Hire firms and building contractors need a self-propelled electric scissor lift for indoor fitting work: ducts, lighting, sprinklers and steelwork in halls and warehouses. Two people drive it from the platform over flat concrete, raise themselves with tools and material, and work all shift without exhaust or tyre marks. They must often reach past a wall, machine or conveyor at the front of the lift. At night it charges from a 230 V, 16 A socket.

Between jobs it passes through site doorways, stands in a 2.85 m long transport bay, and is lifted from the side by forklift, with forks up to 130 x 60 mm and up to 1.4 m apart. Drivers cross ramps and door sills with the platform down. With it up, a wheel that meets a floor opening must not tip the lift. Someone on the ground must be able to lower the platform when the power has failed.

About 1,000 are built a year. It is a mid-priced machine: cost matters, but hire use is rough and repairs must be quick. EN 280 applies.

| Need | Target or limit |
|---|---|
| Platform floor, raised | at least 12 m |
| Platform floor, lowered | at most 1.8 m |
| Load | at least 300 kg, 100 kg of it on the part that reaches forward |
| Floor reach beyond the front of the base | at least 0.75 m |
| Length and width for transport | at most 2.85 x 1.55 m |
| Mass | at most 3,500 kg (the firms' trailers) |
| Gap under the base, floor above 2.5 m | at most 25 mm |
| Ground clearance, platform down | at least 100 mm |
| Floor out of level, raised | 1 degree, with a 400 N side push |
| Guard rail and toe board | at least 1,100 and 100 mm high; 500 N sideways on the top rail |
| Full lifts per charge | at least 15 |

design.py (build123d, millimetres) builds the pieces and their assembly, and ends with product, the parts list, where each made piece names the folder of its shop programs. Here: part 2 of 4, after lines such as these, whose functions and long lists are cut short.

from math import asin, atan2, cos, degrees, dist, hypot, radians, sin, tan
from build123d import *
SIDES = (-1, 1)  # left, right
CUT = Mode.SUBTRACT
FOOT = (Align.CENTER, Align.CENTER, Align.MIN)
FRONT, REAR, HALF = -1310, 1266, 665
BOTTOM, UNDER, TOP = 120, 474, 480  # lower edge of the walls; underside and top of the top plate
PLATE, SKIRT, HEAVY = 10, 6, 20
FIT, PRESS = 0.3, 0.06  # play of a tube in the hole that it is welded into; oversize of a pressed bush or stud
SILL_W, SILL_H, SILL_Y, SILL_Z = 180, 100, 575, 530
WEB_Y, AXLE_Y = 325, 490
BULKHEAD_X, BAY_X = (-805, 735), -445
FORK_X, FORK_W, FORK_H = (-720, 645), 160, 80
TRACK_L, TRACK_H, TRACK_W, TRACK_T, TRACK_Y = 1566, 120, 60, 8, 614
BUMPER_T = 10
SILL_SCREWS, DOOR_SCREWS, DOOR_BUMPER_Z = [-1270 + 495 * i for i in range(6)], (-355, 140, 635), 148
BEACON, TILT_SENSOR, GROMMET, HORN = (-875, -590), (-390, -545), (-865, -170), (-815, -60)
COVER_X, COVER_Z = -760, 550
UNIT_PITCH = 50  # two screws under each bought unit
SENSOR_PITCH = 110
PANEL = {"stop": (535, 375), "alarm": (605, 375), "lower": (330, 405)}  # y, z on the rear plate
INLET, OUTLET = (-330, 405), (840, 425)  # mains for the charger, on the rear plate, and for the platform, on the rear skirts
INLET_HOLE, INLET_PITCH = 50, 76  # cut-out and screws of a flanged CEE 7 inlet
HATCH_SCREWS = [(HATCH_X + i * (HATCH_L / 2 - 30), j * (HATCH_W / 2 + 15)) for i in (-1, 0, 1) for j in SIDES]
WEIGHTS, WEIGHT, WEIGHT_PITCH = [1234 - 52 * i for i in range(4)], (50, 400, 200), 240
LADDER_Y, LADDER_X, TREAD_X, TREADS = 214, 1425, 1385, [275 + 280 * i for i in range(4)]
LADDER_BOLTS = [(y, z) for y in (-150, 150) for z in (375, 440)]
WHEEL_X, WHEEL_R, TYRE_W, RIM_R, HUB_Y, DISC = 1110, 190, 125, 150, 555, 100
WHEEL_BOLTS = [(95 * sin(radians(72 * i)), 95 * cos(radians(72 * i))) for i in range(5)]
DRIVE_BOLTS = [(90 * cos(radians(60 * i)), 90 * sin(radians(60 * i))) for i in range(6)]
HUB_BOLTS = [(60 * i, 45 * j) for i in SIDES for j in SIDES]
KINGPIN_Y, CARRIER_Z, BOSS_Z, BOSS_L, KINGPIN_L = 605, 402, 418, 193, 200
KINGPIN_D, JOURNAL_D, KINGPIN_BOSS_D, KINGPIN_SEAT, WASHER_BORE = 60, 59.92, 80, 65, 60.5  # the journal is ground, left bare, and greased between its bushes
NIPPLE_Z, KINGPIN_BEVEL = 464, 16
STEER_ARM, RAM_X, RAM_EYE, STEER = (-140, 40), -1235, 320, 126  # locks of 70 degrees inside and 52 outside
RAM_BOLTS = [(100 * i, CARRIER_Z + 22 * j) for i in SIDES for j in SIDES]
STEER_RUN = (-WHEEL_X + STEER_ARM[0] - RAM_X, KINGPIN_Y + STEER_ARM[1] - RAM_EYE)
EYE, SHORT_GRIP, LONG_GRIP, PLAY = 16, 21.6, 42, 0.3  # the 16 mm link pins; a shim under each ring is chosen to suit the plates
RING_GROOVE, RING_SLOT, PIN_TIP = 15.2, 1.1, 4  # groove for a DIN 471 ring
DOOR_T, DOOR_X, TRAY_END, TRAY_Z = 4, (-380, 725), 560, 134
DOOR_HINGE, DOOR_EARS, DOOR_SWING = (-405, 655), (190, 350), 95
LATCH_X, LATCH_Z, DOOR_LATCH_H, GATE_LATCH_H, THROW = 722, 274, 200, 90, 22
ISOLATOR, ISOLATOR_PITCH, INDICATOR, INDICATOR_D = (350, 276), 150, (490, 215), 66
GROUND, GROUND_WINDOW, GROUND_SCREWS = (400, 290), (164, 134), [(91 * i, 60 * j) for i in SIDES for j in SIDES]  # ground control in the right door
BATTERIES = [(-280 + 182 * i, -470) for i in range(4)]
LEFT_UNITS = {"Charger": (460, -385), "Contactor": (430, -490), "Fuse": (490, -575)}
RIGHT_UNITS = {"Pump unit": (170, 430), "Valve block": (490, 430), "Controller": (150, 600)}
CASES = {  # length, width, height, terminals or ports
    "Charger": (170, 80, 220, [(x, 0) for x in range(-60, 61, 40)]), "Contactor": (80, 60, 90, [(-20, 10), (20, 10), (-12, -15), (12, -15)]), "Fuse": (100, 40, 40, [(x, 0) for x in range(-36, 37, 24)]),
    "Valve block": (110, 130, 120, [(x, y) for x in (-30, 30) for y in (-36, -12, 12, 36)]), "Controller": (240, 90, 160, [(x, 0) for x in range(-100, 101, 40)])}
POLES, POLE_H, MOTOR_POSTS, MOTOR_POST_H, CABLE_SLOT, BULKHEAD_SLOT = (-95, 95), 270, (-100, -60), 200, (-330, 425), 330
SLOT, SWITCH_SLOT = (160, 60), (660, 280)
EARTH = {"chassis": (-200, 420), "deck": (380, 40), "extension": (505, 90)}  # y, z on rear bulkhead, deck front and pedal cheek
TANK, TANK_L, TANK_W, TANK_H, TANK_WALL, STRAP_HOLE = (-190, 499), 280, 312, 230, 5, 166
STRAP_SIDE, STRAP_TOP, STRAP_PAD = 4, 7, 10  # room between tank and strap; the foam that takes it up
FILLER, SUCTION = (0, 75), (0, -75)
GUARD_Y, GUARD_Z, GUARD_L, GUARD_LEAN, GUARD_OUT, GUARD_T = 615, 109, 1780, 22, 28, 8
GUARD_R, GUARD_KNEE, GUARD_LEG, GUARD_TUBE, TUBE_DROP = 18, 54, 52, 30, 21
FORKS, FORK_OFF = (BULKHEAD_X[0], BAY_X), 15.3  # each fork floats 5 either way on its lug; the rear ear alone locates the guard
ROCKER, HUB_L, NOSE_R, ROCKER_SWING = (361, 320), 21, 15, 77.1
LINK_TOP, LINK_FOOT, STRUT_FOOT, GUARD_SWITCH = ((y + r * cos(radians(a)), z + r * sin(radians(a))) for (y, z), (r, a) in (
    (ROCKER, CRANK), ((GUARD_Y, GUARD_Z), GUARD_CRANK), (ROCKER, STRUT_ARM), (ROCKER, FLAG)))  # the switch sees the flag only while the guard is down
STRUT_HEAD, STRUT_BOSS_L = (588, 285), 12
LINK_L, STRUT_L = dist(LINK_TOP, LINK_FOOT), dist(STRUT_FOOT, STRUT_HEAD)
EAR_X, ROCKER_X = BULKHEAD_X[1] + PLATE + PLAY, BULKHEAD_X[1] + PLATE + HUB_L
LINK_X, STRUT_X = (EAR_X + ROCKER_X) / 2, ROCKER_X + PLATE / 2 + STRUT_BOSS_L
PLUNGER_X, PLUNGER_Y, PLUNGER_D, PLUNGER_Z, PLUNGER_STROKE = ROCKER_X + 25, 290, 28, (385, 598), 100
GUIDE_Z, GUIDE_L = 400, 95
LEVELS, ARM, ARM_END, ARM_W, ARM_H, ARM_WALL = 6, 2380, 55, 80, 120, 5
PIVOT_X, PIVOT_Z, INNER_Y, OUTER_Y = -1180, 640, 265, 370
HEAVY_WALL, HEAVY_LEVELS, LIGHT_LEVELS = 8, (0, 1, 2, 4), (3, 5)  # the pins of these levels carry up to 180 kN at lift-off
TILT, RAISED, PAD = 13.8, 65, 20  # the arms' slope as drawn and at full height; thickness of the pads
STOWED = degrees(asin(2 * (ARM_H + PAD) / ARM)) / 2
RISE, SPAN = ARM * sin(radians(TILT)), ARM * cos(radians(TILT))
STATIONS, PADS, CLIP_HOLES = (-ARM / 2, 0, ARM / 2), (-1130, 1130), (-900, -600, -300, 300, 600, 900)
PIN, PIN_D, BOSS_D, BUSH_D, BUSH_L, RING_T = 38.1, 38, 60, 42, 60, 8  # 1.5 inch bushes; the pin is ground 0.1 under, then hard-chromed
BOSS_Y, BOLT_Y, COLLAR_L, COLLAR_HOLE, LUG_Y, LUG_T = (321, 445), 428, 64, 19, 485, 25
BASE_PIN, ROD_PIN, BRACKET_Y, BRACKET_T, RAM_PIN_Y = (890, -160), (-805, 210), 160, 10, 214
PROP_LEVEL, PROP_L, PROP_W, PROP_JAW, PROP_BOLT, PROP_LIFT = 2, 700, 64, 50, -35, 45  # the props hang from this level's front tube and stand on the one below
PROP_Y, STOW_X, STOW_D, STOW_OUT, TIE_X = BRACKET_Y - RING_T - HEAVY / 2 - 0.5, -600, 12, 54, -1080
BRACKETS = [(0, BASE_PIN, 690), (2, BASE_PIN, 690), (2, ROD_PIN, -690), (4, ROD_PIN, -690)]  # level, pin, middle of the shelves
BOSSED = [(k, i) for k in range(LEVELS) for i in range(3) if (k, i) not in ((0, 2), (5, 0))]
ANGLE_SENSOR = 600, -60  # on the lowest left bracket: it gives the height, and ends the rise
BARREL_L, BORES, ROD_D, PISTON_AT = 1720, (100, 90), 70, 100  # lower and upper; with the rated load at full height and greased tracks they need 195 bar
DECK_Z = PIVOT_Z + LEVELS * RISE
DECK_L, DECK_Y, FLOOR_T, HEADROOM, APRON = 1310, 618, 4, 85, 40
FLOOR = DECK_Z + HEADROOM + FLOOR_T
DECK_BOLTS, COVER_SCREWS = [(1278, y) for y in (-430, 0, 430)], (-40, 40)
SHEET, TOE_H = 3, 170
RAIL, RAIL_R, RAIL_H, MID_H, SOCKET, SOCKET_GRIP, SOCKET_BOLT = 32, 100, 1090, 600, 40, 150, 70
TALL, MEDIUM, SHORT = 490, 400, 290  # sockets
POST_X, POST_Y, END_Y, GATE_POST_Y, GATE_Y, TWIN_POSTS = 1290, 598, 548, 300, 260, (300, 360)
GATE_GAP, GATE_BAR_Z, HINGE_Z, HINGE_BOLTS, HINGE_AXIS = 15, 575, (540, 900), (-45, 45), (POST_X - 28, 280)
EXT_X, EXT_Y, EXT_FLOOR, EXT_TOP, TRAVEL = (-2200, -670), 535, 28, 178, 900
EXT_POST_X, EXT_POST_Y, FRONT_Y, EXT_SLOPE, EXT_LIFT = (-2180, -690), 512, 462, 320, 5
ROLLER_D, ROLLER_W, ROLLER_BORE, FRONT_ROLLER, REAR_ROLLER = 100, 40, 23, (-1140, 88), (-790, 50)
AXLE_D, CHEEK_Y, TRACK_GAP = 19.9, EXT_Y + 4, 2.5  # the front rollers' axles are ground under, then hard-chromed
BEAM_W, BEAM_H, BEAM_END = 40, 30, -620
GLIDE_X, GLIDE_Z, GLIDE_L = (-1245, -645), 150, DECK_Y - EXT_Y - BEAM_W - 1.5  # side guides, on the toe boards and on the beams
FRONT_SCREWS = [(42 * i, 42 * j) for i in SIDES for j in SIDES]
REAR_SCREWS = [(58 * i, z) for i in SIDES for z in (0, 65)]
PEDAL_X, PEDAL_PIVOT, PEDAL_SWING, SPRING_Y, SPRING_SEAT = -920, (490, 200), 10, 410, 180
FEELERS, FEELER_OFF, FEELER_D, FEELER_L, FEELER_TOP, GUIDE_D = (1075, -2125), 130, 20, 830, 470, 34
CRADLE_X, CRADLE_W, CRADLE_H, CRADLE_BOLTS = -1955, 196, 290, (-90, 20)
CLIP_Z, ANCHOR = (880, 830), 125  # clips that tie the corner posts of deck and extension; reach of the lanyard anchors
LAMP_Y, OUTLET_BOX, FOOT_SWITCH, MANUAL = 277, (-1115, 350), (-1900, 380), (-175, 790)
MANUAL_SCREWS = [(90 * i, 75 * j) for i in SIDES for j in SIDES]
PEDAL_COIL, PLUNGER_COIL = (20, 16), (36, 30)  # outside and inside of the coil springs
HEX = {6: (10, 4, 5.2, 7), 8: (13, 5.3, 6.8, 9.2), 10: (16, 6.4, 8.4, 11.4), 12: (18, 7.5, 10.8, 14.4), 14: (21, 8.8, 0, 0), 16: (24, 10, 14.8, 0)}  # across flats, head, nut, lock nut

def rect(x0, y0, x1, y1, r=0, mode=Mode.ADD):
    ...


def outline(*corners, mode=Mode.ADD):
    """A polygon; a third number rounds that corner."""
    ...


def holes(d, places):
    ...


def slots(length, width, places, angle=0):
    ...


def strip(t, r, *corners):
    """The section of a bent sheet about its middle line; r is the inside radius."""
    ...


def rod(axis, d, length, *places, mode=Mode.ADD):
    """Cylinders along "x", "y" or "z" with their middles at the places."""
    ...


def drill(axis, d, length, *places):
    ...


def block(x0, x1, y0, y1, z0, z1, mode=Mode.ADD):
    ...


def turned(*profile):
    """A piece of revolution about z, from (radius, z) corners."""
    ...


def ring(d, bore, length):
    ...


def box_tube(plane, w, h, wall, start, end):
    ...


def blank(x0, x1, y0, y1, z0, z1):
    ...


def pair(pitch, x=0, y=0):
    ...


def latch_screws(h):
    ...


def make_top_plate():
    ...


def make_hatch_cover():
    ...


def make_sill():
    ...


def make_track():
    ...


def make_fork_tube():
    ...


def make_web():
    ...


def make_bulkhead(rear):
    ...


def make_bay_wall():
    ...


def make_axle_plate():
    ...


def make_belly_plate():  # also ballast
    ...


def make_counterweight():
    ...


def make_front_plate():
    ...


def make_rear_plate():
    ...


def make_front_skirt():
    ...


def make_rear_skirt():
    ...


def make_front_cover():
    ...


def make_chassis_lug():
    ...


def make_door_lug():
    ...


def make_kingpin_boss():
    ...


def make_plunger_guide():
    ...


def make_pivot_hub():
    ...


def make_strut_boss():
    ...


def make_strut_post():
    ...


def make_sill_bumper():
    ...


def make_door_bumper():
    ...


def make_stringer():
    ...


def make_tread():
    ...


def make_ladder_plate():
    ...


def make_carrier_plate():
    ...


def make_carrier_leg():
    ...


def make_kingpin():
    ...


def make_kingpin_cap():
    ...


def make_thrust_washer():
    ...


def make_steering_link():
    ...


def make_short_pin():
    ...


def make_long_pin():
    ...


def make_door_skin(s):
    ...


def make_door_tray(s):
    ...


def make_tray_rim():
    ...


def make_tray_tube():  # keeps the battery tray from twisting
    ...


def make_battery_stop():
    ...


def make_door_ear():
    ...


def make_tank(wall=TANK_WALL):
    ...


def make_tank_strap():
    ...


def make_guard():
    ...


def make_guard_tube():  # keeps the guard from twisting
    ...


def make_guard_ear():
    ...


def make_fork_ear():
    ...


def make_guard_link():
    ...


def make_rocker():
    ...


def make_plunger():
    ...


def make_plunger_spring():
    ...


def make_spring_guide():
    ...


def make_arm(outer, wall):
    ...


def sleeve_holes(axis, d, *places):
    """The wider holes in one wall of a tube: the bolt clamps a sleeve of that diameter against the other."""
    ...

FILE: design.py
def make_anchor():
    t, foot = SKIRT / 2, ANCHOR - 45
    with BuildPart() as p:
        with BuildSketch(Plane.XZ):
            strip(SKIRT, 20, (t, ANCHOR), (t, foot), (foot, t), (ANCHOR, t))
        extrude(amount=RAIL / 2 - 4, both=True)
    return p.part


def make_corner_clip():
    half = (POST_Y - END_Y + RAIL) / 2
    with BuildPart() as p:
        with BuildSketch():
            RectangleRounded(40, 2 * half, 5)
            holes(9, [(0, 0)])
        extrude(amount=4)
    return p.part


def make_gate_bar():
    with BuildPart() as p:
        add(box_tube(Plane.XZ, 30, 100, 2, RAIL / 2 - GATE_Y, GATE_Y - RAIL / 2))
        drill("x", 6.6, 30, *[(0, -GATE_Y - RAIL / 2 - u, v) for u, v in latch_screws(GATE_LATCH_H)])
        sleeve_holes("x", 10, *[(15, -GATE_Y - RAIL / 2 - u, v) for u, v in latch_screws(GATE_LATCH_H)])
    return p.part


def make_kick_plate():
    return blank(0, SHEET, -GATE_Y - 6, GATE_Y + 6, GATE_GAP, 145)


def make_gate_stop():
    return blank(-SKIRT, 0, -GATE_POST_Y - 8, 8 - GATE_Y, 690, 750)


# Extension: it runs on four rollers, and the sprung pedal locks it in, half out or out
def make_extension_tray():
    y, low = EXT_Y - SHEET / 2, EXT_FLOOR - SHEET / 2
    with BuildPart() as p:
        with BuildSketch(Plane.YZ.offset(EXT_X[0])):
            strip(SHEET, 4, (-y, EXT_TOP), (-y, low), (y, low), (y, EXT_TOP))
        extrude(amount=EXT_X[1] - EXT_X[0])
        x, h = REAR_ROLLER
        drill("y", 20.5, 2 * EXT_Y, (x, 0, h))
        drill("y", 6.6, 2 * EXT_Y, *[(x + u, 0, h + v) for u, v in REAR_SCREWS])
        drill("z", 9, 10, *[(*at, low) for at in pair(UNIT_PITCH, *FOOT_SWITCH)])
        drill("z", 14, 10, (PEDAL_X, SPRING_Y, low))
    return p.part


def make_extension_beam():  # it rides on the front roller
    with BuildPart() as p:
        add(Pos(0, 0, FRONT_ROLLER[1] + (ROLLER_D + BEAM_H) / 2) * box_tube(Plane.YZ, BEAM_W, BEAM_H, 3, EXT_X[0], BEAM_END))
        drill("y", 9, BEAM_W, (GLIDE_X[1], 0, GLIDE_Z))
    return p.part


def make_extension_rib():
    return box_tube(Plane.XZ, 40, 20, 3, 8 - EXT_Y, EXT_Y - 8)


def make_front_toe_plate():
    return blank(-SHEET, 0, -EXT_Y, EXT_Y, EXT_FLOOR - 15, EXT_FLOOR + 150)


def make_pedal_cheek():
    y, z = PEDAL_PIVOT
    with BuildPart() as p:
        with BuildSketch(Plane.YZ):
            outline((EXT_Y - SHEET, 45), (EXT_Y - SHEET, 150), (y + 22, z + 22, 20), (y - 22, z + 22, 20), (y - 30, 45))
            holes(EYE, [PEDAL_PIVOT])
            holes(6, [EARTH["extension"]])
        extrude(amount=PLATE / 2, both=True)
    return p.part


def make_pedal_lever():
    y, nose, seat = SPRING_Y, POST_Y - 7, SPRING_SEAT
    with BuildPart() as p:
        with BuildSketch(Plane.YZ):
            outline((y - 50, 220), (y - 50, 205), (y - 20, seat), (y - 5, seat), (y - 5, seat - 20), (y + 5, seat - 20), (y + 5, seat), (nose - 30, seat),
                    (nose - 20, TOE_H), (nose, TOE_H), (nose, TOE_H - 12), (nose + 11, TOE_H - 12), (nose + 11, 205, 15), (y + 110, 220))
            holes(EYE, [PEDAL_PIVOT])
        extrude(amount=PLATE / 2, both=True)
    return p.part


def make_pedal_tread():
    with BuildPart() as p:
        with BuildSketch():
            RectangleRounded(100, 70, 10)
            slots(45, 10, [(x, 0) for x in (-36, -18, 18, 36)], 90)
        extrude(amount=SKIRT)
    return p.part


def make_spring_peg():
    with BuildPart() as p:
        rod("z", 14, 124, (0, 0, 55.7))
    return p.part


def make_pedal_spring():
    return ring(*PEDAL_COIL, SPRING_SEAT - EXT_FLOOR)


def make_cradle():
    with BuildPart() as p:
        with BuildSketch(Plane.XZ):
            strip(SHEET, 10, (135, -SHEET / 2), (-128, -SHEET / 2), (-128, CRADLE_H - 2), (-10, CRADLE_H - 2))
        extrude(amount=CRADLE_W / 2 - SHEET, both=True)
        drill("z", 9, 10, *pair(UNIT_PITCH))
    return p.part


def make_cradle_side():
    with BuildPart() as p:
        with BuildSketch(Plane.XZ):
            outline((-135, -6, 10), (135, -6), (135, 50), (85, 110, 30), (45, CRADLE_H + 3), (-135, CRADLE_H + 3, 10))
            slots(120, 36, [(15, 130)], 100)
            outline((-105, 170, 5), (-60, 140, 5), (-60, 200, 5), mode=CUT)
            holes(9, [(x, CRADLE_H - RAIL / 2) for x in CRADLE_BOLTS])
        extrude(amount=SHEET / 2, both=True)
    return p.part


def make_outlet_plate():
    with BuildPart() as p:
        with BuildSketch(Plane.XZ):
            rect(-115, 60, 115, OUTLET_BOX[1] + 110, 20)
            holes(9, pair(UNIT_PITCH, 0, OUTLET_BOX[1]))
        extrude(amount=SHEET)
    return p.part


def make_manual_plate():
    with BuildPart() as p:
        with BuildSketch(Plane.YZ):
            rect(-155, MID_H - 10 - MANUAL[1], 155, 190, 15)
            holes(6.6, MANUAL_SCREWS)
        extrude(amount=SHEET)
    return p.part


# Overhead feelers
def make_feeler_arm():
    with BuildPart() as p:
        with BuildSketch():
            rect(-26, -26, 26, FEELER_OFF + 8, 10)
            holes(GUIDE_D + FIT, [(0, 0)])
        extrude(amount=PLATE)
    return p.part


def make_feeler_guide():
    with BuildPart() as p:
        add(ring(GUIDE_D, FEELER_D + 1, 260))
        drill("x", 6, 20, (GUIDE_D / 2, 0, 230))
    return p.part


def make_feeler_rod():
    with BuildPart() as p:
        Cylinder(FEELER_D / 2, FEELER_L, align=(Align.CENTER, Align.CENTER, Align.MAX))
        drill("z", 10, 40)
    return p.part


# Bought parts; every screw and stud in a tapped hole, but the wing screws, is fitted with thread locker
def make_bolt(d, length):
    with BuildPart() as p:
        with BuildSketch():
            RegularPolygon(HEX[d][0] / 2, 6, major_radius=False)
        extrude(amount=HEX[d][1])
        rod("z", d, length, (0, 0, -length / 2))
    return p.part


def make_nut(d):
    flats, _, height, collar = HEX[d]
    with BuildPart() as p:
        with BuildSketch():
            RegularPolygon(flats / 2, 6, major_radius=False)
        extrude(amount=height)
        if collar:
            Cylinder(0.45 * flats, collar, align=FOOT)
        drill("z", d, 4 * d)
    return p.part


def make_thin_nut():
    with BuildPart() as p:
        with BuildSketch():
            RegularPolygon(9, 6, major_radius=False)
            holes(12, [(0, 0)])
        extrude(amount=6)
    return p.part


def make_edge_trim():
    length, width = SLOT
    with BuildPart() as p:
        with BuildSketch(Plane.XY.offset(PLATE / 2), Plane.XY.offset(-PLATE / 2 - 2)):
            SlotOverall(length + 1.6, width + 1.6)
        extrude(amount=2)
        with BuildSketch():
            SlotOverall(length, width)
        extrude(amount=PLATE / 2, both=True)
        with BuildSketch():
            SlotOverall(length - 8, width - 8)
        extrude(amount=PLATE, both=True, mode=CUT)
    return p.part


def make_button_screw(d, length):
    return turned((0, -length), (d / 2, -length), (d / 2, 0), (0.875 * d, 0), (0.875 * d, 0.15 * d), (0.7 * d, 0.36 * d), (0.36 * d, 0.55 * d), (0, 0.55 * d))


def make_shoulder_screw(d, length):
    thread, tail, head, height = {8: (6, 11, 13, 5.5), 20: (16, 22, 30, 14)}[d]
    r = d / 2 - 0.03
    return turned((0, -tail), (thread / 2, -tail), (thread / 2, 0), (r, 0), (r, length), (head / 2, length), (head / 2, length + height), (0, length + height))


def make_wing_screw():
    with BuildPart() as p:
        add(turned((0, -16), (3, -16), (3, 0), (6.5, 0), (5, 8), (0, 8)))
        with BuildSketch(Plane.XZ):
            outline((-5, 2), (5, 2), (17, 8, 3), (14, 18, 3), (0, 7), (-14, 18, 3), (-17, 8, 3))
        extrude(amount=1.5, both=True)
    return p.part


def make_circlip():
    with BuildPart() as p:
        add(ring(20, RING_GROOVE, 1))
        block(-1.6, 1.6, -12, 0, 0, 1, CUT)
    return p.part


def make_bush():
    r = (BUSH_D + PRESS) / 2
    return turned((PIN / 2, 2 - BUSH_L), (r, 2 - BUSH_L), (r, 0), (26, 0), (26, 2), (PIN / 2, 2))


def make_stow_pin():  # its sprung ball is left out, and its ring drawn fixed
    with BuildPart() as p:
        add(turned((0, -52.5), (4.2, -52.5), (STOW_D / 2, -50.7), (STOW_D / 2, 0), (8.5, 0), (8.5, 3), (STOW_D / 2, 3), (STOW_D / 2, 14), (0, 14)))
        rod("y", 32, 2.3, (0, 0, 25))
        drill("y", 27.4, 2.3, (0, 0, 25))
    return p.part


def make_pad():
    return turned((0, -8), (2.5, -8), (2.5, 0), (22, 0), (20, PAD), (0, PAD))


def make_tyre():
    with BuildPart() as p:
        add(turned((RIM_R, 0), (WHEEL_R, 0, 10), (WHEEL_R, TYRE_W, 10), (RIM_R, TYRE_W)))
        for z, turn, lean in ((20, 0, 25), (TYRE_W - 20, 9, -25)):
            with Locations((0, 0, z)), PolarLocations(WHEEL_R, 20, turn):
                Box(16, 14, 76, rotation=(lean, 0, 0), mode=CUT)  # tread
    return p.part


def make_rim():
    start, r = 15, RIM_R
    with BuildPart() as p:
        add(turned((r - 6, start), (r, start), (r, start + TYRE_W), (r - 8, start + TYRE_W), (r - 14, DISC + 8), (75.2, DISC + 8), (75.2, DISC), (r - 6, DISC)))
        drill("z", 13, 30, *[(*at, DISC) for at in WHEEL_BOLTS])
    return p.part


SPINDLE = [(40, 15), (40, 60), (50, 60), (50, 80), (0, 80)]


def make_hub(*cap):
    with BuildPart() as p:
        add(turned((0, 80.1), (50.1, 80.1), (50.1, 59.9), (40.05, 59.9), (40.05, 16), (75, 16), (75, DISC - 25), (112, DISC - 25), (112, DISC), (75, DISC), *cap))
        drill("z", 12, 60, *[(*at, DISC) for at in WHEEL_BOLTS])
    return p.part

def make_drive():
    with BuildPart() as p:
        add(turned((0, -250), (56, -250), (56, -205), (69, -200), (69, -25), (69.9, -25), (69.9, 0), (105, 0), (105, 15), *SPINDLE))
        drill("z", 10, 40, *DRIVE_BOLTS)
    return p.part


def make_bearing_block():
    face = AXLE_Y + HEAVY / 2 - HUB_Y
    with BuildPart() as p:
        add(turned((0, face), (50, face), (50, 15), *SPINDLE))
        block(-78, 78, -62, 62, face, face + 20)
        drill("z", 12, 50, *[(x, y, face) for x, y in HUB_BOLTS])
    return p.part


def make_steering_barrel():
    with BuildPart() as p:
        rod("y", 65, 2 * STEER + 88)
        for s in SIDES:
            block(FRONT - RAM_X, 0, s * 82, s * 118, -36, 36)
        drill("y", 50, 2 * STEER + 40)
        drill("y", 36.1, 2 * RAM_EYE)
        drill("x", 14, 44, *[(FRONT - RAM_X, y, z - CARRIER_Z) for y, z in RAM_BOLTS])
    return p.part


def make_steering_rod():
    with BuildPart() as p:
        rod("y", 36, 2 * RAM_EYE + 40)
        rod("y", 49.9, 40)
        for s in SIDES:
            for e in SIDES:
                block(-20, 20, s * (RAM_EYE - 22), s * (RAM_EYE + 20), e * HEAVY / 2, e * 20, CUT)
        drill("z", EYE, 40, *[(0, s * RAM_EYE) for s in SIDES])
    return p.part


def ram_line(tilt):
    """From a lift cylinder's base pin to its rod pin, as (x, z)."""
    a, along, across = radians(tilt), ROD_PIN[0] - BASE_PIN[0], ROD_PIN[1] - BASE_PIN[1]
    return along * cos(a) - across * sin(a), (along + 2 * ARM) * sin(a) + across * cos(a)


CLOSED, DRAWN, OPEN = (hypot(*ram_line(a)) for a in (STOWED, TILT, RAISED))
EYE_W = 2 * (RAM_PIN_Y - COLLAR_L) - 1


def make_lift_barrel(bore):
    end, r = PISTON_AT + 70 + OPEN - CLOSED, bore / 2 + 7
    with BuildPart() as p:
        add(turned((0, 25), (r, 45), (r, BARREL_L - 70), (r + 3, BARREL_L - 70), (r + 3, BARREL_L), (ROD_D / 2 + 0.05, BARREL_L), (ROD_D / 2 + 0.05, end), (bore / 2, end), (bore / 2, PISTON_AT - 5), (0, PISTON_AT - 5)))
        rod("y", 76, EYE_W)
        drill("y", PIN, EYE_W)
        block(r - 5, 100, -35, 35, 1065, 1155)  # holding, lowering and relief valves
        rod("x", 36, 50, (120, 0, 1110))
        rod("z", 12, 520, (r + 8, 0, 1400))  # return pipe
        block(r - 5, r + 16, -12, 12, 1650, 1675)
    return p.part


def make_lift_rod(bore):
    tail = PISTON_AT - CLOSED
    with BuildPart() as p:
        add(turned((0, tail), (bore / 2 - 0.05, tail), (bore / 2 - 0.05, tail + 70), (ROD_D / 2, tail + 70), (ROD_D / 2, 0), (0, 0)))
        rod("y", 76, EYE_W)
        drill("y", PIN, EYE_W)
    return p.part


def make_gas_strut():  # tube and rod are drawn as one spring at its fitted length, 30 short of free
    with BuildPart() as p:
        add(turned((0, 6), (4, 6), (4, STRUT_L - 162), (9, STRUT_L - 162), (9, STRUT_L - 20), (4, STRUT_L - 20), (4, STRUT_L - 6), (0, STRUT_L - 6)))
        rod("x", 16, 10, (0, 0, 0), (0, 0, STRUT_L))
        drill("x", 8.1, 10, (0, 0, 0), (0, 0, STRUT_L))
    return p.part


def make_latch_case(h):
    with BuildPart() as p:
        block(-130, 0, -h / 2, h / 2, -30, 0)
        fillet(p.edges().filter_by(Axis.Z), 6)
        block(-88 - THROW, 0, -15.1, 15.1, -28.1, -7.9, CUT)
        block(-63 - THROW, -43, -10.1, 10.1, -8, 0, CUT)
        drill("z", 6, 70, *latch_screws(h))
    return p.part


def make_latch_bolt(h, ramp):
    with BuildPart() as p:
        with BuildSketch(Plane.XZ):
            outline((-88, -28), (-88, -8), (20 - 19 * (ramp > 0), -8), (20, -18 - 9 * ramp), (20 - 19 * (ramp < 0), -28))  # a 45 degree ramp over all that stands out
        extrude(amount=15, both=True)
        block(-63, -43, -10, 10, -8, 1)
        block(-80, -30, 30 - h / 2, h / 2 - 30, 1, 9)  # finger paddle
    return p.part


def make_hinge_leaf(s):
    with BuildPart() as p:
        block(8, 12, s * 12, s * 36, -65, 65)
        for z, length in ((-45, 40), (45, 40)) if s > 0 else ((0, 49.6),):
            rod("z", 22, length, (0, 0, z))
            block(0, 12, 0, s * 12, z - length / 2, z + length / 2)
        if s > 0:
            rod("z", 16, 60)
            block(-30, 0, -8, 0, 56, 65)  # stop at 90 degrees
        else:
            drill("z", 16.1, 60)
        drill("x", 6.6, 10, *[(10, s * 20, z) for z in HINGE_BOLTS])
    return p.part


def make_unit(length, width, height, posts=()):
    """The case of a bought unit, with two M8 holes underneath and its terminals on top."""
    with BuildPart() as p:
        Box(length, width, height, align=FOOT)
        fillet(p.edges().group_by(Axis.Z)[1:][0] + p.edges().group_by(Axis.Z)[-1], min(width, height) / 8)
        drill("z", 8, 32, *pair(UNIT_PITCH))
        for x, y in posts:
            rod("z", 12, 16, (x, y, height + 8))
    return p.part


def make_battery():
    with BuildPart() as p:
        Box(180, 260, 250, align=FOOT)
        fillet(p.edges().filter_by(Axis.Z), 8)
        rod("z", 16, 20, *[(0, y, POLE_H - 10) for y in POLES])
        rod("z", 28, 12, (50, -70, 256), (50, 0, 256), (50, 70, 256))
    return p.part


def make_pump_unit():
    with BuildPart() as p:
        add(make_unit(160, 120, 30))
        rod("x", 160, 280, (0, 0, 100))
        block(140, 240, -45, 45, 55, 145)
        rod("z", 12, 24, *[(x, 0, MOTOR_POST_H - 12) for x in MOTOR_POSTS])
    return p.part


def make_tank_plug(depth, r, height):
    """Its barb snaps in under the tank's top, above the oil."""
    return turned((0, -depth), (19.5, -depth), (19.5, -12), (20.6, -TANK_WALL - 1), (20.6, -TANK_WALL), (20, -TANK_WALL), (20, 0), (r, 0), (r, height, 5), (0, height))


def make_isolator():  # its handle is drawn fixed
    with BuildPart() as p:
        add(turned((0, -52), (66, -52), (70, -12), (86, -12), (86, 0), (62, 0), (58, -28), (0, -28)))
        block(-10, 10, -50, 50, -28, -2)
        drill("z", 6, 30, *pair(ISOLATOR_PITCH))
    return p.part


def make_panel_unit(depth, *head):
    """A sealed device for a 22 mm panel hole; its button or knob is drawn fixed"""
    return turned((0, -depth), (10, -depth), (10, -14), (11, -14), (11, 0), *head)


def make_mains_inlet():
    with BuildPart() as p:
        add(turned((0, -40), (INLET_HOLE / 2 - 1, -40), (INLET_HOLE / 2 - 1, 0), (33, 0), (33, 6), (28, 6), (28, 28, 4), (0, 28)))
        with BuildSketch():
            SlotOverall(INLET_PITCH + 18, 20)
            holes(6.6, pair(INLET_PITCH))
        extrude(amount=6)
    return p.part


def make_charge_indicator():
    r = INDICATOR_D / 2
    return turned((0, -45), (r - 1, -45), (r - 1, -12), (r + 0.6, -DOOR_T - 1), (r + 0.6, -DOOR_T), (r, -DOOR_T), (r, 0), (r + 5, 0), (r + 5, 5, 3), (0, 5))


def make_ground_control():  # its key, switches and stop button are drawn fixed
    (w, h), floor = (v / 2 for v in GROUND_WINDOW), -32
    with BuildPart() as p:
        block(-w - 18, w + 18, -h - 18, h + 18, -14, 0)
        block(-w - 4, w + 4, -h - 4, h + 4, -70, 0)
        block(-w, w, -h, h, floor, 0, CUT)
        drill("z", 6, 28, *GROUND_SCREWS)
        block(-65, 10, -50, -15, floor, floor + 3)  # display
        rod("z", 40, 30, (48, -32, floor + 15))  # emergency stop
        rod("z", 28, 16, *[(x, 32, floor + 8) for x in (-50, 0, 50)])  # key, enable, raise and lower
    return p.part


def make_beacon():
    with BuildPart() as p:
        add(turned((0, 0), (44, 0), (44, 68, 43), (0, 68)))
        with BuildSketch():
            SlotOverall(SENSOR_PITCH + 22, 30)
            holes(6.6, pair(SENSOR_PITCH))
        extrude(amount=6)
    return p.part


def make_tilt_sensor():
    with BuildPart() as p:
        with BuildSketch():
            RectangleRounded(SENSOR_PITCH + 22, 90, 8)
            holes(6.6, pair(SENSOR_PITCH))
        extrude(amount=6)
        block(-45, 45, -45, 45, 6, 72)
        rod("z", 76, 16, (0, 0, 80))
    return p.part


def make_control_box():  # joystick and stop button are drawn fixed
    with BuildPart() as p:
        add(make_unit(230, 170, 110))
        block(-110, -30, -78, 78, 100, 150)  # display
        with Locations((20, 0, 110)):
            add(turned((0, 0), (36, 0), (14, 40), (12, 55), (22, 70, 10), (20, 150, 14), (0, 150)))  # joystick
        with Locations((85, 45, 110)):
            add(turned((0, 0), (14, 0), (14, 16), (20, 16), (20, 32, 8), (0, 32)))  # emergency stop
    return p.part


def make_foot_switch():  # its pedal is drawn fixed
    with BuildPart() as p:
        add(make_unit(170, 132, 130))
        block(-80, 85, -60, 60, 45, 122, CUT)
    return p.part


def make_manual_box():
    with BuildPart() as p:
        block(-65, 0, -135, 135, -165, 165)
        fillet(p.edges().filter_by(Axis.X), 20)
        drill("x", 6, 28, *[(0, y, z) for y, z in MANUAL_SCREWS])
    return p.part


def make_work_lamp():
    with BuildPart() as p:
        rod("x", 95, 66, (0, 0, 112))
        fillet(p.edges().filter_by(GeomType.CIRCLE), 5)
        block(-15, 15, -15, 15, 0, 45)
        block(-8, 8, -12, 12, 45, 70)
        rod("z", 8, 45, (0, 0, -22.5))
    return p.part


def make_feeler_head():
    return turned((0, -15), (5, -15), (5, 0), (11, 0), (11, 125), (55, 128), (55, 134), (0, 138))


# Places
def out(s):
    """Points a piece's z outward on side s."""
    return Rot(-90 * s, 0, 0)


def flip(s):
    return Rot(0 if s > 0 else 180, 0, 0)


def face(s):
    return Rot(0, 0, 0 if s > 0 else 180)


def along_x(e):
    return Rot(0, 90 * e, 0)


if __name__ == "__main__":
    INNER = [Pos(PIVOT_X + SPAN / 2, 0, PIVOT_Z + RISE * (k + 0.5)) * Rot(0, -TILT, 0) for k in range(LEVELS)]
    OUTER = [at * Rot(0, 2 * TILT, 0) for at in INNER]
    FOOT_TUBES, AXLES = (INNER[0] * Pos(STATIONS[0], 0, 0), OUTER[5] * Pos(STATIONS[0], 0, 0)), (OUTER[0] * Pos(STATIONS[2], 0, 0), INNER[5] * Pos(STATIONS[2], 0, 0))
    LUGS = Pos(PIVOT_X, 0, PIVOT_Z), Pos(PIVOT_X, 0, DECK_Z)
    RAM_PINS = [INNER[k] * Pos(x, 0, z) for k, (x, z), _ in BRACKETS]
    RAMS = [Pos(at.position) * Rot(0, degrees(atan2(*ram_line(TILT))), 0) for at in RAM_PINS[:2]]
    COLLARS = [at * Pos(0, s * LUG_Y, 0) * out(-s) for at in LUGS for s in SIDES] + [at * Pos(0, s * (RAM_PIN_Y - COLLAR_L), 0) * out(s) for at in RAM_PINS for s in SIDES]
    CROSS_BOLTS = [OUTER[k] * Pos(STATIONS[i], s * BOLT_Y, 0) for k, i in BOSSED for s in SIDES] + [at * Pos(0, 0, COLLAR_L - COLLAR_HOLE) for at in COLLARS[::2]]
    HUBS = [Pos(x, s * HUB_Y, WHEEL_R) * out(s) for x in (-WHEEL_X, WHEEL_X) for s in SIDES]
    KINGPINS = [Pos(-WHEEL_X, s * KINGPIN_Y, 0) for s in SIDES]
    STEER_LINKS = [Pos(RAM_X, s * RAM_EYE, CARRIER_Z + HEAVY + PLAY) * Rot(0, 0, degrees(atan2(s * STEER_RUN[1], STEER_RUN[0]))) for s in SIDES]
    STEER_EYES = [at * Pos(x, 0, 0) for at in STEER_LINKS for x in (0, hypot(*STEER_RUN))]
    GUARDS = [Pos(0, s * GUARD_Y, GUARD_Z) * face(s) * Rot(GUARD_LEAN, 0, 0) for s in SIDES]
    LINK_TOPS, LINK_FEET = ([Pos(LINK_X, s * y, z) for s in SIDES] for y, z in (LINK_TOP, LINK_FOOT))
    LINKS = [Location(Plane(a.position, x_dir=b.position - a.position, z_dir=(1, 0, 0))) for a, b in zip(LINK_TOPS, LINK_FEET)]
    PROPS = [INNER[PROP_LEVEL] * Pos(STATIONS[0], s * PROP_Y, 0) for s in SIDES]
    STOW_PINS = [INNER[PROP_LEVEL] * Pos(STOW_X, s * (PROP_Y - HEAVY / 2), 0) * out(-s) for s in SIDES]
    PLUNGERS = [Pos(PLUNGER_X, s * PLUNGER_Y, 0) for s in SIDES]
    DOOR_LATCHES = [Pos(LATCH_X, s * (HALF - DOOR_T), LATCH_Z) * out(s) for s in SIDES]
    DOOR_PINS = [Pos(DOOR_HINGE[0], s * DOOR_HINGE[1], z) for s in SIDES for z in DOOR_EARS]
    ISOLATOR_AT = Pos(ISOLATOR[0], DOOR_T - HALF, ISOLATOR[1]) * out(-1)
    UNITS = {name: Pos(*at, TRAY_Z) for name, at in (LEFT_UNITS | RIGHT_UNITS).items()}
    GROUND_AT, INDICATOR_AT = Pos(GROUND[0], HALF - DOOR_T, GROUND[1]) * out(1), Pos(INDICATOR[0], -HALF, INDICATOR[1]) * out(-1)
    PANELS = {name: Pos(REAR, *at) * along_x(1) for name, at in PANEL.items()}
    INLETS = [Pos(REAR, *INLET) * along_x(1) * Rot(0, 0, 90), Pos(OUTLET[0], -HALF, OUTLET[1]) * out(-1)]
    DECK, MAIN, EXT = Pos(0, 0, DECK_Z), Pos(0, 0, FLOOR), Pos(0, 0, FLOOR + EXT_FLOOR)
    TALL_SOCKETS = [MAIN * Pos(x, s * y, 0) for x, y in ((-POST_X, POST_Y), (POST_X, POST_Y), (POST_X, END_Y)) for s in SIDES]
    GATE_SOCKETS = [MAIN * Pos(POST_X, s * GATE_POST_Y, 0) for s in SIDES]
    SHORT_SOCKETS = [EXT * Pos(x, s * y, EXT_LIFT) for x, y in ((EXT_POST_X[0], EXT_POST_Y), (EXT_POST_X[1], EXT_POST_Y), (EXT_POST_X[0], FRONT_Y)) for s in SIDES]
    RAIL_BOLTS = [at * Pos(0, 0, h - SOCKET_BOLT) for row, h in ((TALL_SOCKETS, TALL), (GATE_SOCKETS, MEDIUM), (SHORT_SOCKETS, SHORT)) for at in row]
    CLIPS = [on * Pos(x, s * y / 2, z) for on, x, y, z in ((MAIN, POST_X, POST_Y + END_Y, CLIP_Z[0]), (EXT, EXT_POST_X[0], EXT_POST_Y + FRONT_Y, CLIP_Z[1])) for s in SIDES]
    GATE = MAIN * Pos(POST_X, 0, 0)
    GATE_LATCH = GATE * Location(Plane((RAIL / 2 + 30, -GATE_Y - RAIL / 2, GATE_BAR_Z), x_dir=(0, -1, 0), z_dir=(1, 0, 0)))
    HINGE_HOLES = [GATE * Pos(0, y, z + d) for y in (GATE_POST_Y, GATE_Y) for z in HINGE_Z for d in HINGE_BOLTS]
    ROLLERS = [MAIN * Pos(FRONT_ROLLER[0], s * (DECK_Y + SHEET), FRONT_ROLLER[1]) * out(-s) for s in SIDES] + [MAIN * Pos(REAR_ROLLER[0], s * (EXT_Y - SHEET), REAR_ROLLER[1]) * out(s) for s in SIDES]
    ROLLER_AT = [at * Pos(0, 0, z) for at, z in zip(ROLLERS, [DECK_Y + SHEET - CHEEK_Y - SKIRT - ROLLER_W - 0.5] * 2 + [SHEET + 1] * 2)]
    GLIDES = [MAIN * Pos(x, s * y, GLIDE_Z) * out(s * e) for x, y, e in ((GLIDE_X[0], DECK_Y, -1), (GLIDE_X[1], EXT_Y + BEAM_W, 1)) for s in SIDES]
    FEELER_AT = [at * Pos(x, s * (y - FEELER_OFF), MID_H + RAIL / 2) * face(s) for at, x, y in zip((MAIN, EXT), FEELERS, (POST_Y, EXT_POST_Y)) for s in SIDES]
    CRADLE = EXT * Pos(CRADLE_X, EXT_POST_Y - RAIL / 2 - CRADLE_W / 2, RAIL_H + 16 - CRADLE_H)
    MANUAL_AT = EXT * Pos(EXT_POST_X[0] + RAIL / 2, *MANUAL)
    OUTLET_AT = MAIN * Pos(OUTLET_BOX[0], EXT_Y - 2 * SHEET, OUTLET_BOX[1]) * out(-1)
    LAMP = EXT * Pos(EXT_POST_X[0], LAMP_Y, RAIL_H + RAIL / 2)
    ROCKERS = [Pos(ROCKER_X, s * ROCKER[0], ROCKER[1]) for s in SIDES]
    STRUT_FEET, STRUT_HEADS = ([Pos(STRUT_X + 6, s * y, z) for s in SIDES] for y, z in (STRUT_FOOT, STRUT_HEAD))
    SWITCHES = [Pos(ROCKER_X - PLATE / 2 - 3, s * GUARD_SWITCH[0], GUARD_SWITCH[1]) * along_x(1) for s in SIDES]
    SENSORS = [Pos(*TILT_SENSOR, SILL_Z + SILL_H / 2), INNER[0] * Pos(ANGLE_SENSOR[0], -BRACKET_Y, ANGLE_SENSOR[1]) * out(1)]
    TRIMS = ([Pos(x, s * WEB_Y, z) * out(s) * Rot(0, 0, a) for (x, z), a in ((CABLE_SLOT, 0), (SWITCH_SLOT, 90)) for s in SIDES]
             + [Pos(x, 0, BULKHEAD_SLOT) * along_x(1) * Rot(0, 0, 90) for x in BULKHEAD_X])
    EARTHS = {body: on * Pos(x, *EARTH[body]) * along_x(e) for body, on, x, e in (
        ("chassis", Pos(0, 0, 0), BULKHEAD_X[1] + PLATE / 2, 1), ("deck", DECK, -DECK_L - SKIRT, -1), ("extension", MAIN, PEDAL_X + PLATE / 2 + PLAY, -1))}
    BUMPER_HOLES = [Pos(x, s * HALF, z) * out(s) for row, z in ((SILL_SCREWS, SILL_Z), (DOOR_SCREWS, DOOR_BUMPER_Z)) for s in SIDES for x in row]
    PLATE_HOLES = [Pos(u, 0, v) * at for i, at in enumerate(ROLLERS) for u, v in (FRONT_SCREWS, REAR_SCREWS)[i // 2]]

    COVER_HOLES = [Pos(PIVOT_X + x, s * DECK_Y, DECK_Z) * out(s) for s in SIDES for x in COVER_SCREWS]
    CRADLE_HOLES = [EXT * Pos(CRADLE_X + x, EXT_POST_Y - RAIL / 2, RAIL_H) * out(-1) for x in CRADLE_BOLTS]
    STRAP_HOLES = [Pos(*at, TRAY_Z) for at in pair(2 * STRAP_HOLE, *TANK)]
    SHORT_PINS = ([at * Pos(0, 0, PLATE) for at in DOOR_PINS]
                  + [Pos(x + e * PLATE / 2, s * y, z) * along_x(e) for s in SIDES for x, e, (y, z) in ((ROCKER_X, 1, LINK_TOP), (LINK_X, 1, LINK_FOOT), (BULKHEAD_X[1], -1, (GUARD_Y, GUARD_Z)))]
                  + [MAIN * Pos(PEDAL_X - PLATE / 2, *PEDAL_PIVOT) * along_x(-1)])
    LONG_PINS = ([at * Pos(0, 0, -1.5 * HEAVY - PLAY) * flip(-1) for at in STEER_EYES] + [at * Pos(PLATE / 2, 0, 0) * along_x(1) for at in ROCKERS]
                 + [Pos(x - FORK_OFF - PLATE / 2, s * GUARD_Y, GUARD_Z) * along_x(-1) for s in SIDES for x in FORKS])
    GROOVES = [at * Pos(0, 0, -grip) for row, grip in ((SHORT_PINS, SHORT_GRIP), (LONG_PINS, LONG_GRIP)) for at in row]

    def copies(piece, places):
        return [at * piece for at in places]

    def sides(piece, x, y, z, turn=lambda s: Rot(0, 0, 0), on=Pos(0, 0, 0)):
        return [on * Pos(x, s * y, z) * turn(s) * piece for s in SIDES]

    assembly = Compound(children=[
        Pos(0, 0, 0) * make_top_plate(),  # Top plate-1
        Pos(0, 0, 0) * make_hatch_cover(),  # Hatch cover-1
        *sides(make_sill(), 0, SILL_Y, SILL_Z, lambda s: flip(-s)),  # Sill
        *copies(make_track(), [Pos(x, s * TRACK_Y, z) * out(-s) for x, z in ((REAR, PIVOT_Z), (DECK_L - 10, DECK_Z)) for s in SIDES]),  # Track
        *copies(make_fork_tube(), [Pos(x, 0, UNDER - FORK_H / 2) for x in FORK_X]),  # Fork tube
        *sides(make_web(), 0, WEB_Y, 0),  # Web
        Pos(BULKHEAD_X[0], 0, 0) * make_bulkhead(False),  # Front bulkhead-1
        Pos(BULKHEAD_X[1], 0, 0) * make_bulkhead(True),  # Rear bulkhead-1
        *sides(make_bay_wall(), BAY_X, 0, 0, face),  # Bay wall
        *sides(make_axle_plate(), 0, AXLE_Y, 0),  # Axle plate
        Pos(0, 0, 0) * make_belly_plate(),  # Belly plate-1
        *copies(make_counterweight(), [Pos(x, 0, BOTTOM) for x in WEIGHTS]),  # Counterweight
        *copies(make_bolt(12, 30), [Pos(x, s * WEIGHT_PITCH / 2, BOTTOM - PLATE) * flip(-1) for x in WEIGHTS for s in SIDES]),  # Weight bolt
        Pos(0, 0, 0) * make_front_plate(),  # Front plate-1
        Pos(0, 0, 0) * make_rear_plate(),  # Rear plate-1
        *sides(make_front_skirt(), 0, HALF - SKIRT / 2, 0),  # Front skirt
        *sides(make_rear_skirt(), 0, HALF - SKIRT / 2, 0),  # Rear skirt
        Pos(0, 0, 0) * make_front_cover(),  # Front cover-1
        *sides(make_chassis_lug(), PIVOT_X, LUG_Y - LUG_T / 2, PIVOT_Z),  # Chassis lug
        *copies(make_door_lug(), [at * Pos(0, 0, -PLATE / 2) * flip(at.position.Y) for at in DOOR_PINS]),  # Door lug
        *sides(make_kingpin_boss(), -WHEEL_X, KINGPIN_Y, BOSS_Z, face),  # Kingpin boss
        *sides(turned((0, -5.5), (3, -5.5), (3, 0), (4, 0), (4, 3), (2.2, 4), (2.2, 6), (3.3, 8), (2, 10.5), (0, 10.5)), -WHEEL_X, KINGPIN_Y + KINGPIN_BOSS_D / 2, NIPPLE_Z, out),  # Grease nipple
        *copies(make_plunger_guide(), [at * Pos(0, 0, GUIDE_Z) for at in PLUNGERS]),  # Plunger guide
        *sides(make_pivot_hub(), BULKHEAD_X[1] + PLATE / 2, *ROCKER, lambda s: along_x(1)),  # Pivot hub
        *sides(make_strut_post(), BULKHEAD_X[1] + PLATE / 2, *STRUT_HEAD, lambda s: along_x(1)),  # Strut post
        *copies(make_edge_trim(), TRIMS),  # Edge trim
        *copies(make_button_screw(6, 10), EARTHS.values()),  # Earth screw
        *sides(make_sill_bumper(), 0, HALF + BUMPER_T / 2, SILL_Z),  # Sill bumper
        *sides(make_door_bumper(), 0, HALF + BUMPER_T / 2, DOOR_BUMPER_Z),  # Door bumper
        *copies(turned((3.2, 0), (4.4, 0), (4.4, BUMPER_T), (8, BUMPER_T), (8, BUMPER_T + 1.5), (3.2, BUMPER_T + 1.5)), BUMPER_HOLES),  # Bumper sleeve
        *copies(make_button_screw(6, 20), [at * Pos(0, 0, BUMPER_T + 1.5) for at in BUMPER_HOLES[:12]]),  # Bumper screw
        *copies(make_button_screw(6, 25), [at * Pos(0, 0, BUMPER_T + 1.5) for at in BUMPER_HOLES[12:]]),  # Door bumper screw
        *sides(make_stringer(), 0, LADDER_Y + SKIRT / 2, 0),  # Stringer
        *copies(make_tread(), [Pos(TREAD_X, 0, z) for z in TREADS]),  # Tread
        Pos(0, 0, 0) * make_ladder_plate(),  # Ladder plate-1
        *copies(make_bolt(12, 30), [Pos(REAR + SKIRT, *at) * along_x(1) for at in LADDER_BOLTS]),  # Ladder bolt
        *copies(make_nut(12), [Pos(REAR - SKIRT, *at) * along_x(-1) for at in LADDER_BOLTS]),  # Ladder nut
        *sides(make_carrier_plate(), -WHEEL_X, KINGPIN_Y, CARRIER_Z, flip),  # Carrier plate
        *sides(make_carrier_leg(), -WHEEL_X, HUB_Y - HEAVY / 2, WHEEL_R),  # Carrier leg
        *sides(make_kingpin(), -WHEEL_X, KINGPIN_Y, CARRIER_Z + HEAVY / 2),  # Kingpin
        *sides(make_thrust_washer(), -WHEEL_X, KINGPIN_Y, CARRIER_Z + HEAVY / 2),  # Thrust washer
        *copies(ring(KINGPIN_SEAT + PRESS, KINGPIN_D, 40), [at * Pos(0, 0, z) for z in (BOSS_Z, BOSS_Z + BOSS_L - 40) for at in KINGPINS]),  # Kingpin bush
        *sides(make_kingpin_cap(), -WHEEL_X, KINGPIN_Y, CARRIER_Z + HEAVY / 2 + KINGPIN_L),  # Kingpin cap
        *sides(make_bolt(12, 30), -WHEEL_X, KINGPIN_Y, CARRIER_Z + HEAVY / 2 + KINGPIN_L + PLATE),  # Kingpin bolt
        Pos(RAM_X, 0, CARRIER_Z) * make_steering_barrel(),  # Steering barrel-1
        Pos(RAM_X, 0, CARRIER_Z) * make_steering_rod(),  # Steering rod-1
        *copies(make_bolt(14, 30), [Pos(FRONT - PLATE, *at) * along_x(-1) for at in RAM_BOLTS]),  # Steering bolt
        *copies(make_steering_link(), STEER_LINKS),  # Steering link
        *copies(ring(18 + PRESS, EYE, HEAVY), [at * Pos(0, 0, -HEAVY / 2) for at in STEER_EYES]),  # Link bush
        *copies(make_short_pin(), SHORT_PINS),  # Short pin
        *copies(make_long_pin(), LONG_PINS),  # Long pin
        *copies(ring(22, EYE, 1), GROOVES),  # Pin shim
        *copies(make_circlip(), [at * Pos(0, 0, -1.05) for at in GROOVES]),  # Circlip
        *copies(make_drive(), HUBS[:2]),  # Drive
        *copies(make_hub((75, 122), (62, 122), (58, 134), (34, 134), (30, 139), (0, 139)), HUBS[:2]),  # Drive hub
        *copies(make_bolt(10, 35), [at * Pos(x, y, -HEAVY) * flip(-1) for at in HUBS[:2] for x, y in DRIVE_BOLTS]),  # Drive bolt
        *copies(make_bearing_block(), HUBS[2:]),  # Bearing block
        *copies(make_hub((75, 116), (66, 116), (64, 110), (22, 110), (20, 132), (0, 132)), HUBS[2:]),  # Rear hub
        *copies(make_bolt(12, 40), [at * Pos(x, y, AXLE_Y - HEAVY / 2 - HUB_Y) * flip(-1) for at in HUBS[2:] for x, y in HUB_BOLTS]),  # Hub bolt
        *copies(make_rim(), HUBS),  # Rim
        *copies(make_tyre(), [at * Pos(0, 0, 15) for at in HUBS]),  # Tyre
        *copies(make_bolt(12, 30), [at * Pos(x, y, DISC + 8) for at in HUBS for x, y in WHEEL_BOLTS]),  # Wheel bolt
        Pos(0, DOOR_T / 2 - HALF, 0) * make_door_skin(-1),  # Left door-1
        Pos(0, HALF - DOOR_T / 2, 0) * make_door_skin(1),  # Right door-1
        Pos(0, 0, 0) * make_door_tray(-1),  # Left tray-1
        Pos(0, 0, 0) * make_door_tray(1),  # Right tray-1
        *sides(make_tray_rim(), 0, WEB_Y + PLATE / 2 + 5, 0),  # Tray rim
        Pos(0, -622, TRAY_Z + 25) * make_tray_tube(),  # Tray tube-1
        Pos(*BATTERIES[-1], TRAY_Z) * Pos(94, 0) * make_battery_stop(),  # Battery stop-1
        *copies(make_door_ear(), [at * Pos(0, 0, PLATE / 2) * flip(at.position.Y) for at in DOOR_PINS]),  # Door ear
        *copies(make_latch_case(DOOR_LATCH_H), DOOR_LATCHES),  # Door latch
        *copies(make_latch_bolt(DOOR_LATCH_H, -1), DOOR_LATCHES),  # Door latch bolt
        *copies(make_button_screw(6, 16), [at * Pos(x, y, DOOR_T) for at in DOOR_LATCHES for x, y in latch_screws(DOOR_LATCH_H)] + [at * Pos(x, y, DOOR_T) for at, row in ((ISOLATOR_AT, pair(ISOLATOR_PITCH)), (GROUND_AT, GROUND_SCREWS)) for x, y in row]),  # Door screw
        *copies(make_battery(), [Pos(*at, TRAY_Z) for at in BATTERIES]),  # Battery
        ISOLATOR_AT * make_isolator(),  # Isolator-1
        INDICATOR_AT * make_charge_indicator(),  # Charge indicator-1
        GROUND_AT * make_ground_control(),  # Ground control-1
        UNITS["Charger"] * make_unit(*CASES["Charger"]),  # Charger-1
        UNITS["Contactor"] * make_unit(*CASES["Contactor"]),  # Contactor-1
        UNITS["Fuse"] * make_unit(*CASES["Fuse"]),  # Fuse-1
        UNITS["Pump unit"] * make_pump_unit(),  # Pump unit-1
        UNITS["Valve block"] * make_unit(*CASES["Valve block"]),  # Valve block-1
        UNITS["Controller"] * make_unit(*CASES["Controller"]),  # Controller-1
        *copies(make_bolt(8, 16), [at * Pos(x, y, -t) * flip(-1) for at, t in [(at, DOOR_T) for at in UNITS.values()] + [(at, SHEET) for at in (CRADLE, EXT * Pos(*FOOT_SWITCH), OUTLET_AT)] for x, y in pair(UNIT_PITCH)]),  # Unit bolt
        Pos(*TANK, TRAY_Z) * make_tank(),  # Tank-1
        Pos(*TANK, TRAY_Z) * make_tank_strap(),  # Tank strap-1
        Pos(*TANK, TRAY_Z + TANK_H + STRAP_TOP) * blank(-100, 100, -20, 20, -STRAP_PAD, 0),  # Strap pad-1
        *copies(make_bolt(8, 16), [at * Pos(0, 0, -DOOR_T) * flip(-1) for at in STRAP_HOLES]),  # Strap bolt
        Pos(*TANK, TRAY_Z + TANK_H) * Pos(*FILLER) * make_tank_plug(15, 32, 30),  # Filler cap-1
        Pos(*TANK, TRAY_Z + TANK_H) * Pos(*SUCTION) * make_tank_plug(200, 30, 35),  # Oil filter-1
        *copies(make_guard(), GUARDS),  # Guard
        *copies(make_guard_tube(), [Pos(0, s * GUARD_Y, GUARD_Z) * Rot(s * GUARD_LEAN, 0, 0) * Pos(0, s * (GUARD_OUT - GUARD_T - GUARD_TUBE / 2), -TUBE_DROP - GUARD_TUBE / 2) for s in SIDES]),  # Guard tube
        *copies(make_guard_ear(), [Pos(EAR_X, 0, 0) * at for at in GUARDS]),  # Guard ear
        *copies(make_fork_ear(), [Pos(x + e * FORK_OFF, 0, 0) * at for at in GUARDS for x in FORKS for e in SIDES]),  # Fork ear
        *copies(make_guard_link(), LINKS),  # Guard link
        *sides(make_rocker(), ROCKER_X, *ROCKER, face),  # Rocker
        *sides(make_strut_boss(), ROCKER_X + PLATE / 2, *STRUT_FOOT, lambda s: along_x(1)),  # Strut boss
        *copies(make_plunger(), PLUNGERS),  # Plunger
        *sides(make_plunger_spring(), PLUNGER_X, PLUNGER_Y, BOTTOM),  # Plunger spring
        *sides(make_spring_guide(), PLUNGER_X, PLUNGER_Y, BOTTOM),  # Spring guide
        *sides(make_bolt(12, 30), PLUNGER_X, PLUNGER_Y, BOTTOM - PLATE, lambda s: flip(-1)),  # Spring bolt
        *copies(make_shoulder_screw(8, 12), [Pos(STRUT_X, s * y, z) * along_x(1) for y, z in (STRUT_FOOT, STRUT_HEAD) for s in SIDES]),  # Strut screw
        *copies(turned((0, -50), (6, -50), (6, 0), (0, 0)), SWITCHES),  # Guard switch
        *copies(make_thin_nut(), [Pos(BULKHEAD_X[1] + e * PLATE / 2, s * GUARD_SWITCH[0], GUARD_SWITCH[1]) * along_x(e) for s in SIDES for e in SIDES]),  # Switch nut
        *copies(make_gas_strut(), [Location(Plane(a.position, x_dir=(1, 0, 0), z_dir=b.position - a.position)) for a, b in zip(STRUT_FEET, STRUT_HEADS)]),  # Gas strut
        PANELS["stop"] * make_panel_unit(47, (15, 0), (15, 18), (20, 18), (20, 39, 9), (0, 39)),  # Emergency stop-1
        PANELS["alarm"] * make_panel_unit(16, (20, 0), (18, 14), (8, 14), (8, 20), (0, 20)),  # Alarm-1
        PANELS["lower"] * make_panel_unit(47, (15, 0), (15, 6), (5, 6), (5, 22), (24, 26), (24, 40, 6), (0, 40)),  # Lowering knob-1
        *copies(make_mains_inlet(), INLETS),  # Mains inlet
        *copies(make_button_screw(6, 12), [at * Pos(x, y, 6) for at in INLETS for x, y in pair(INLET_PITCH)] + [Pos(*at, TOP + SHEET) for at in HATCH_SCREWS]),  # Panel screw
        *copies(ring(30, 22, 6), [at * Pos(0, 0, -SKIRT - 6) for at in PANELS.values()]),  # Panel nut
        Pos(*BEACON, SILL_Z + SILL_H / 2) * make_beacon(),  # Beacon-1

        *copies(make_tilt_sensor(), SENSORS),  # Tilt sensor
        *copies(make_button_screw(6, 12), [at * Pos(x, y, 6) for at in [Pos(*BEACON, SILL_Z + SILL_H / 2)] + SENSORS for x, y in pair(SENSOR_PITCH)]),  # Sensor screw
        Pos(*HORN, COVER_Z) * turned((0, -15), (4, -15), (4, 0), (20, 0), (20, 25), (45, 30), (45, 60, 8), (22, 62), (22, 85), (0, 85)),  # Horn-1
        Pos(*GROMMET, COVER_Z) * turned((25, -PLATE), (39.5, -PLATE), (40.8, -DOOR_T), (40, -DOOR_T), (40, 0), (50, 0), (50, 8, 4), (25, 8)),  # Grommet-1
        *copies(make_arm(False, ARM_WALL), [INNER[k] * Pos(0, s * INNER_Y, 0) for k in LIGHT_LEVELS for s in SIDES]),  # Inner arm
        *copies(make_arm(False, HEAVY_WALL), [INNER[k] * Pos(0, s * INNER_Y, 0) for k in HEAVY_LEVELS for s in SIDES]),  # Heavy inner arm
        *copies(make_arm(True, ARM_WALL), [OUTER[k] * Pos(0, s * OUTER_Y, 0) * face(s) for k in LIGHT_LEVELS for s in SIDES]),  # Outer arm
        *copies(make_arm(True, HEAVY_WALL), [OUTER[k] * Pos(0, s * OUTER_Y, 0) * face(s) for k in HEAVY_LEVELS for s in SIDES]),  # Heavy outer arm
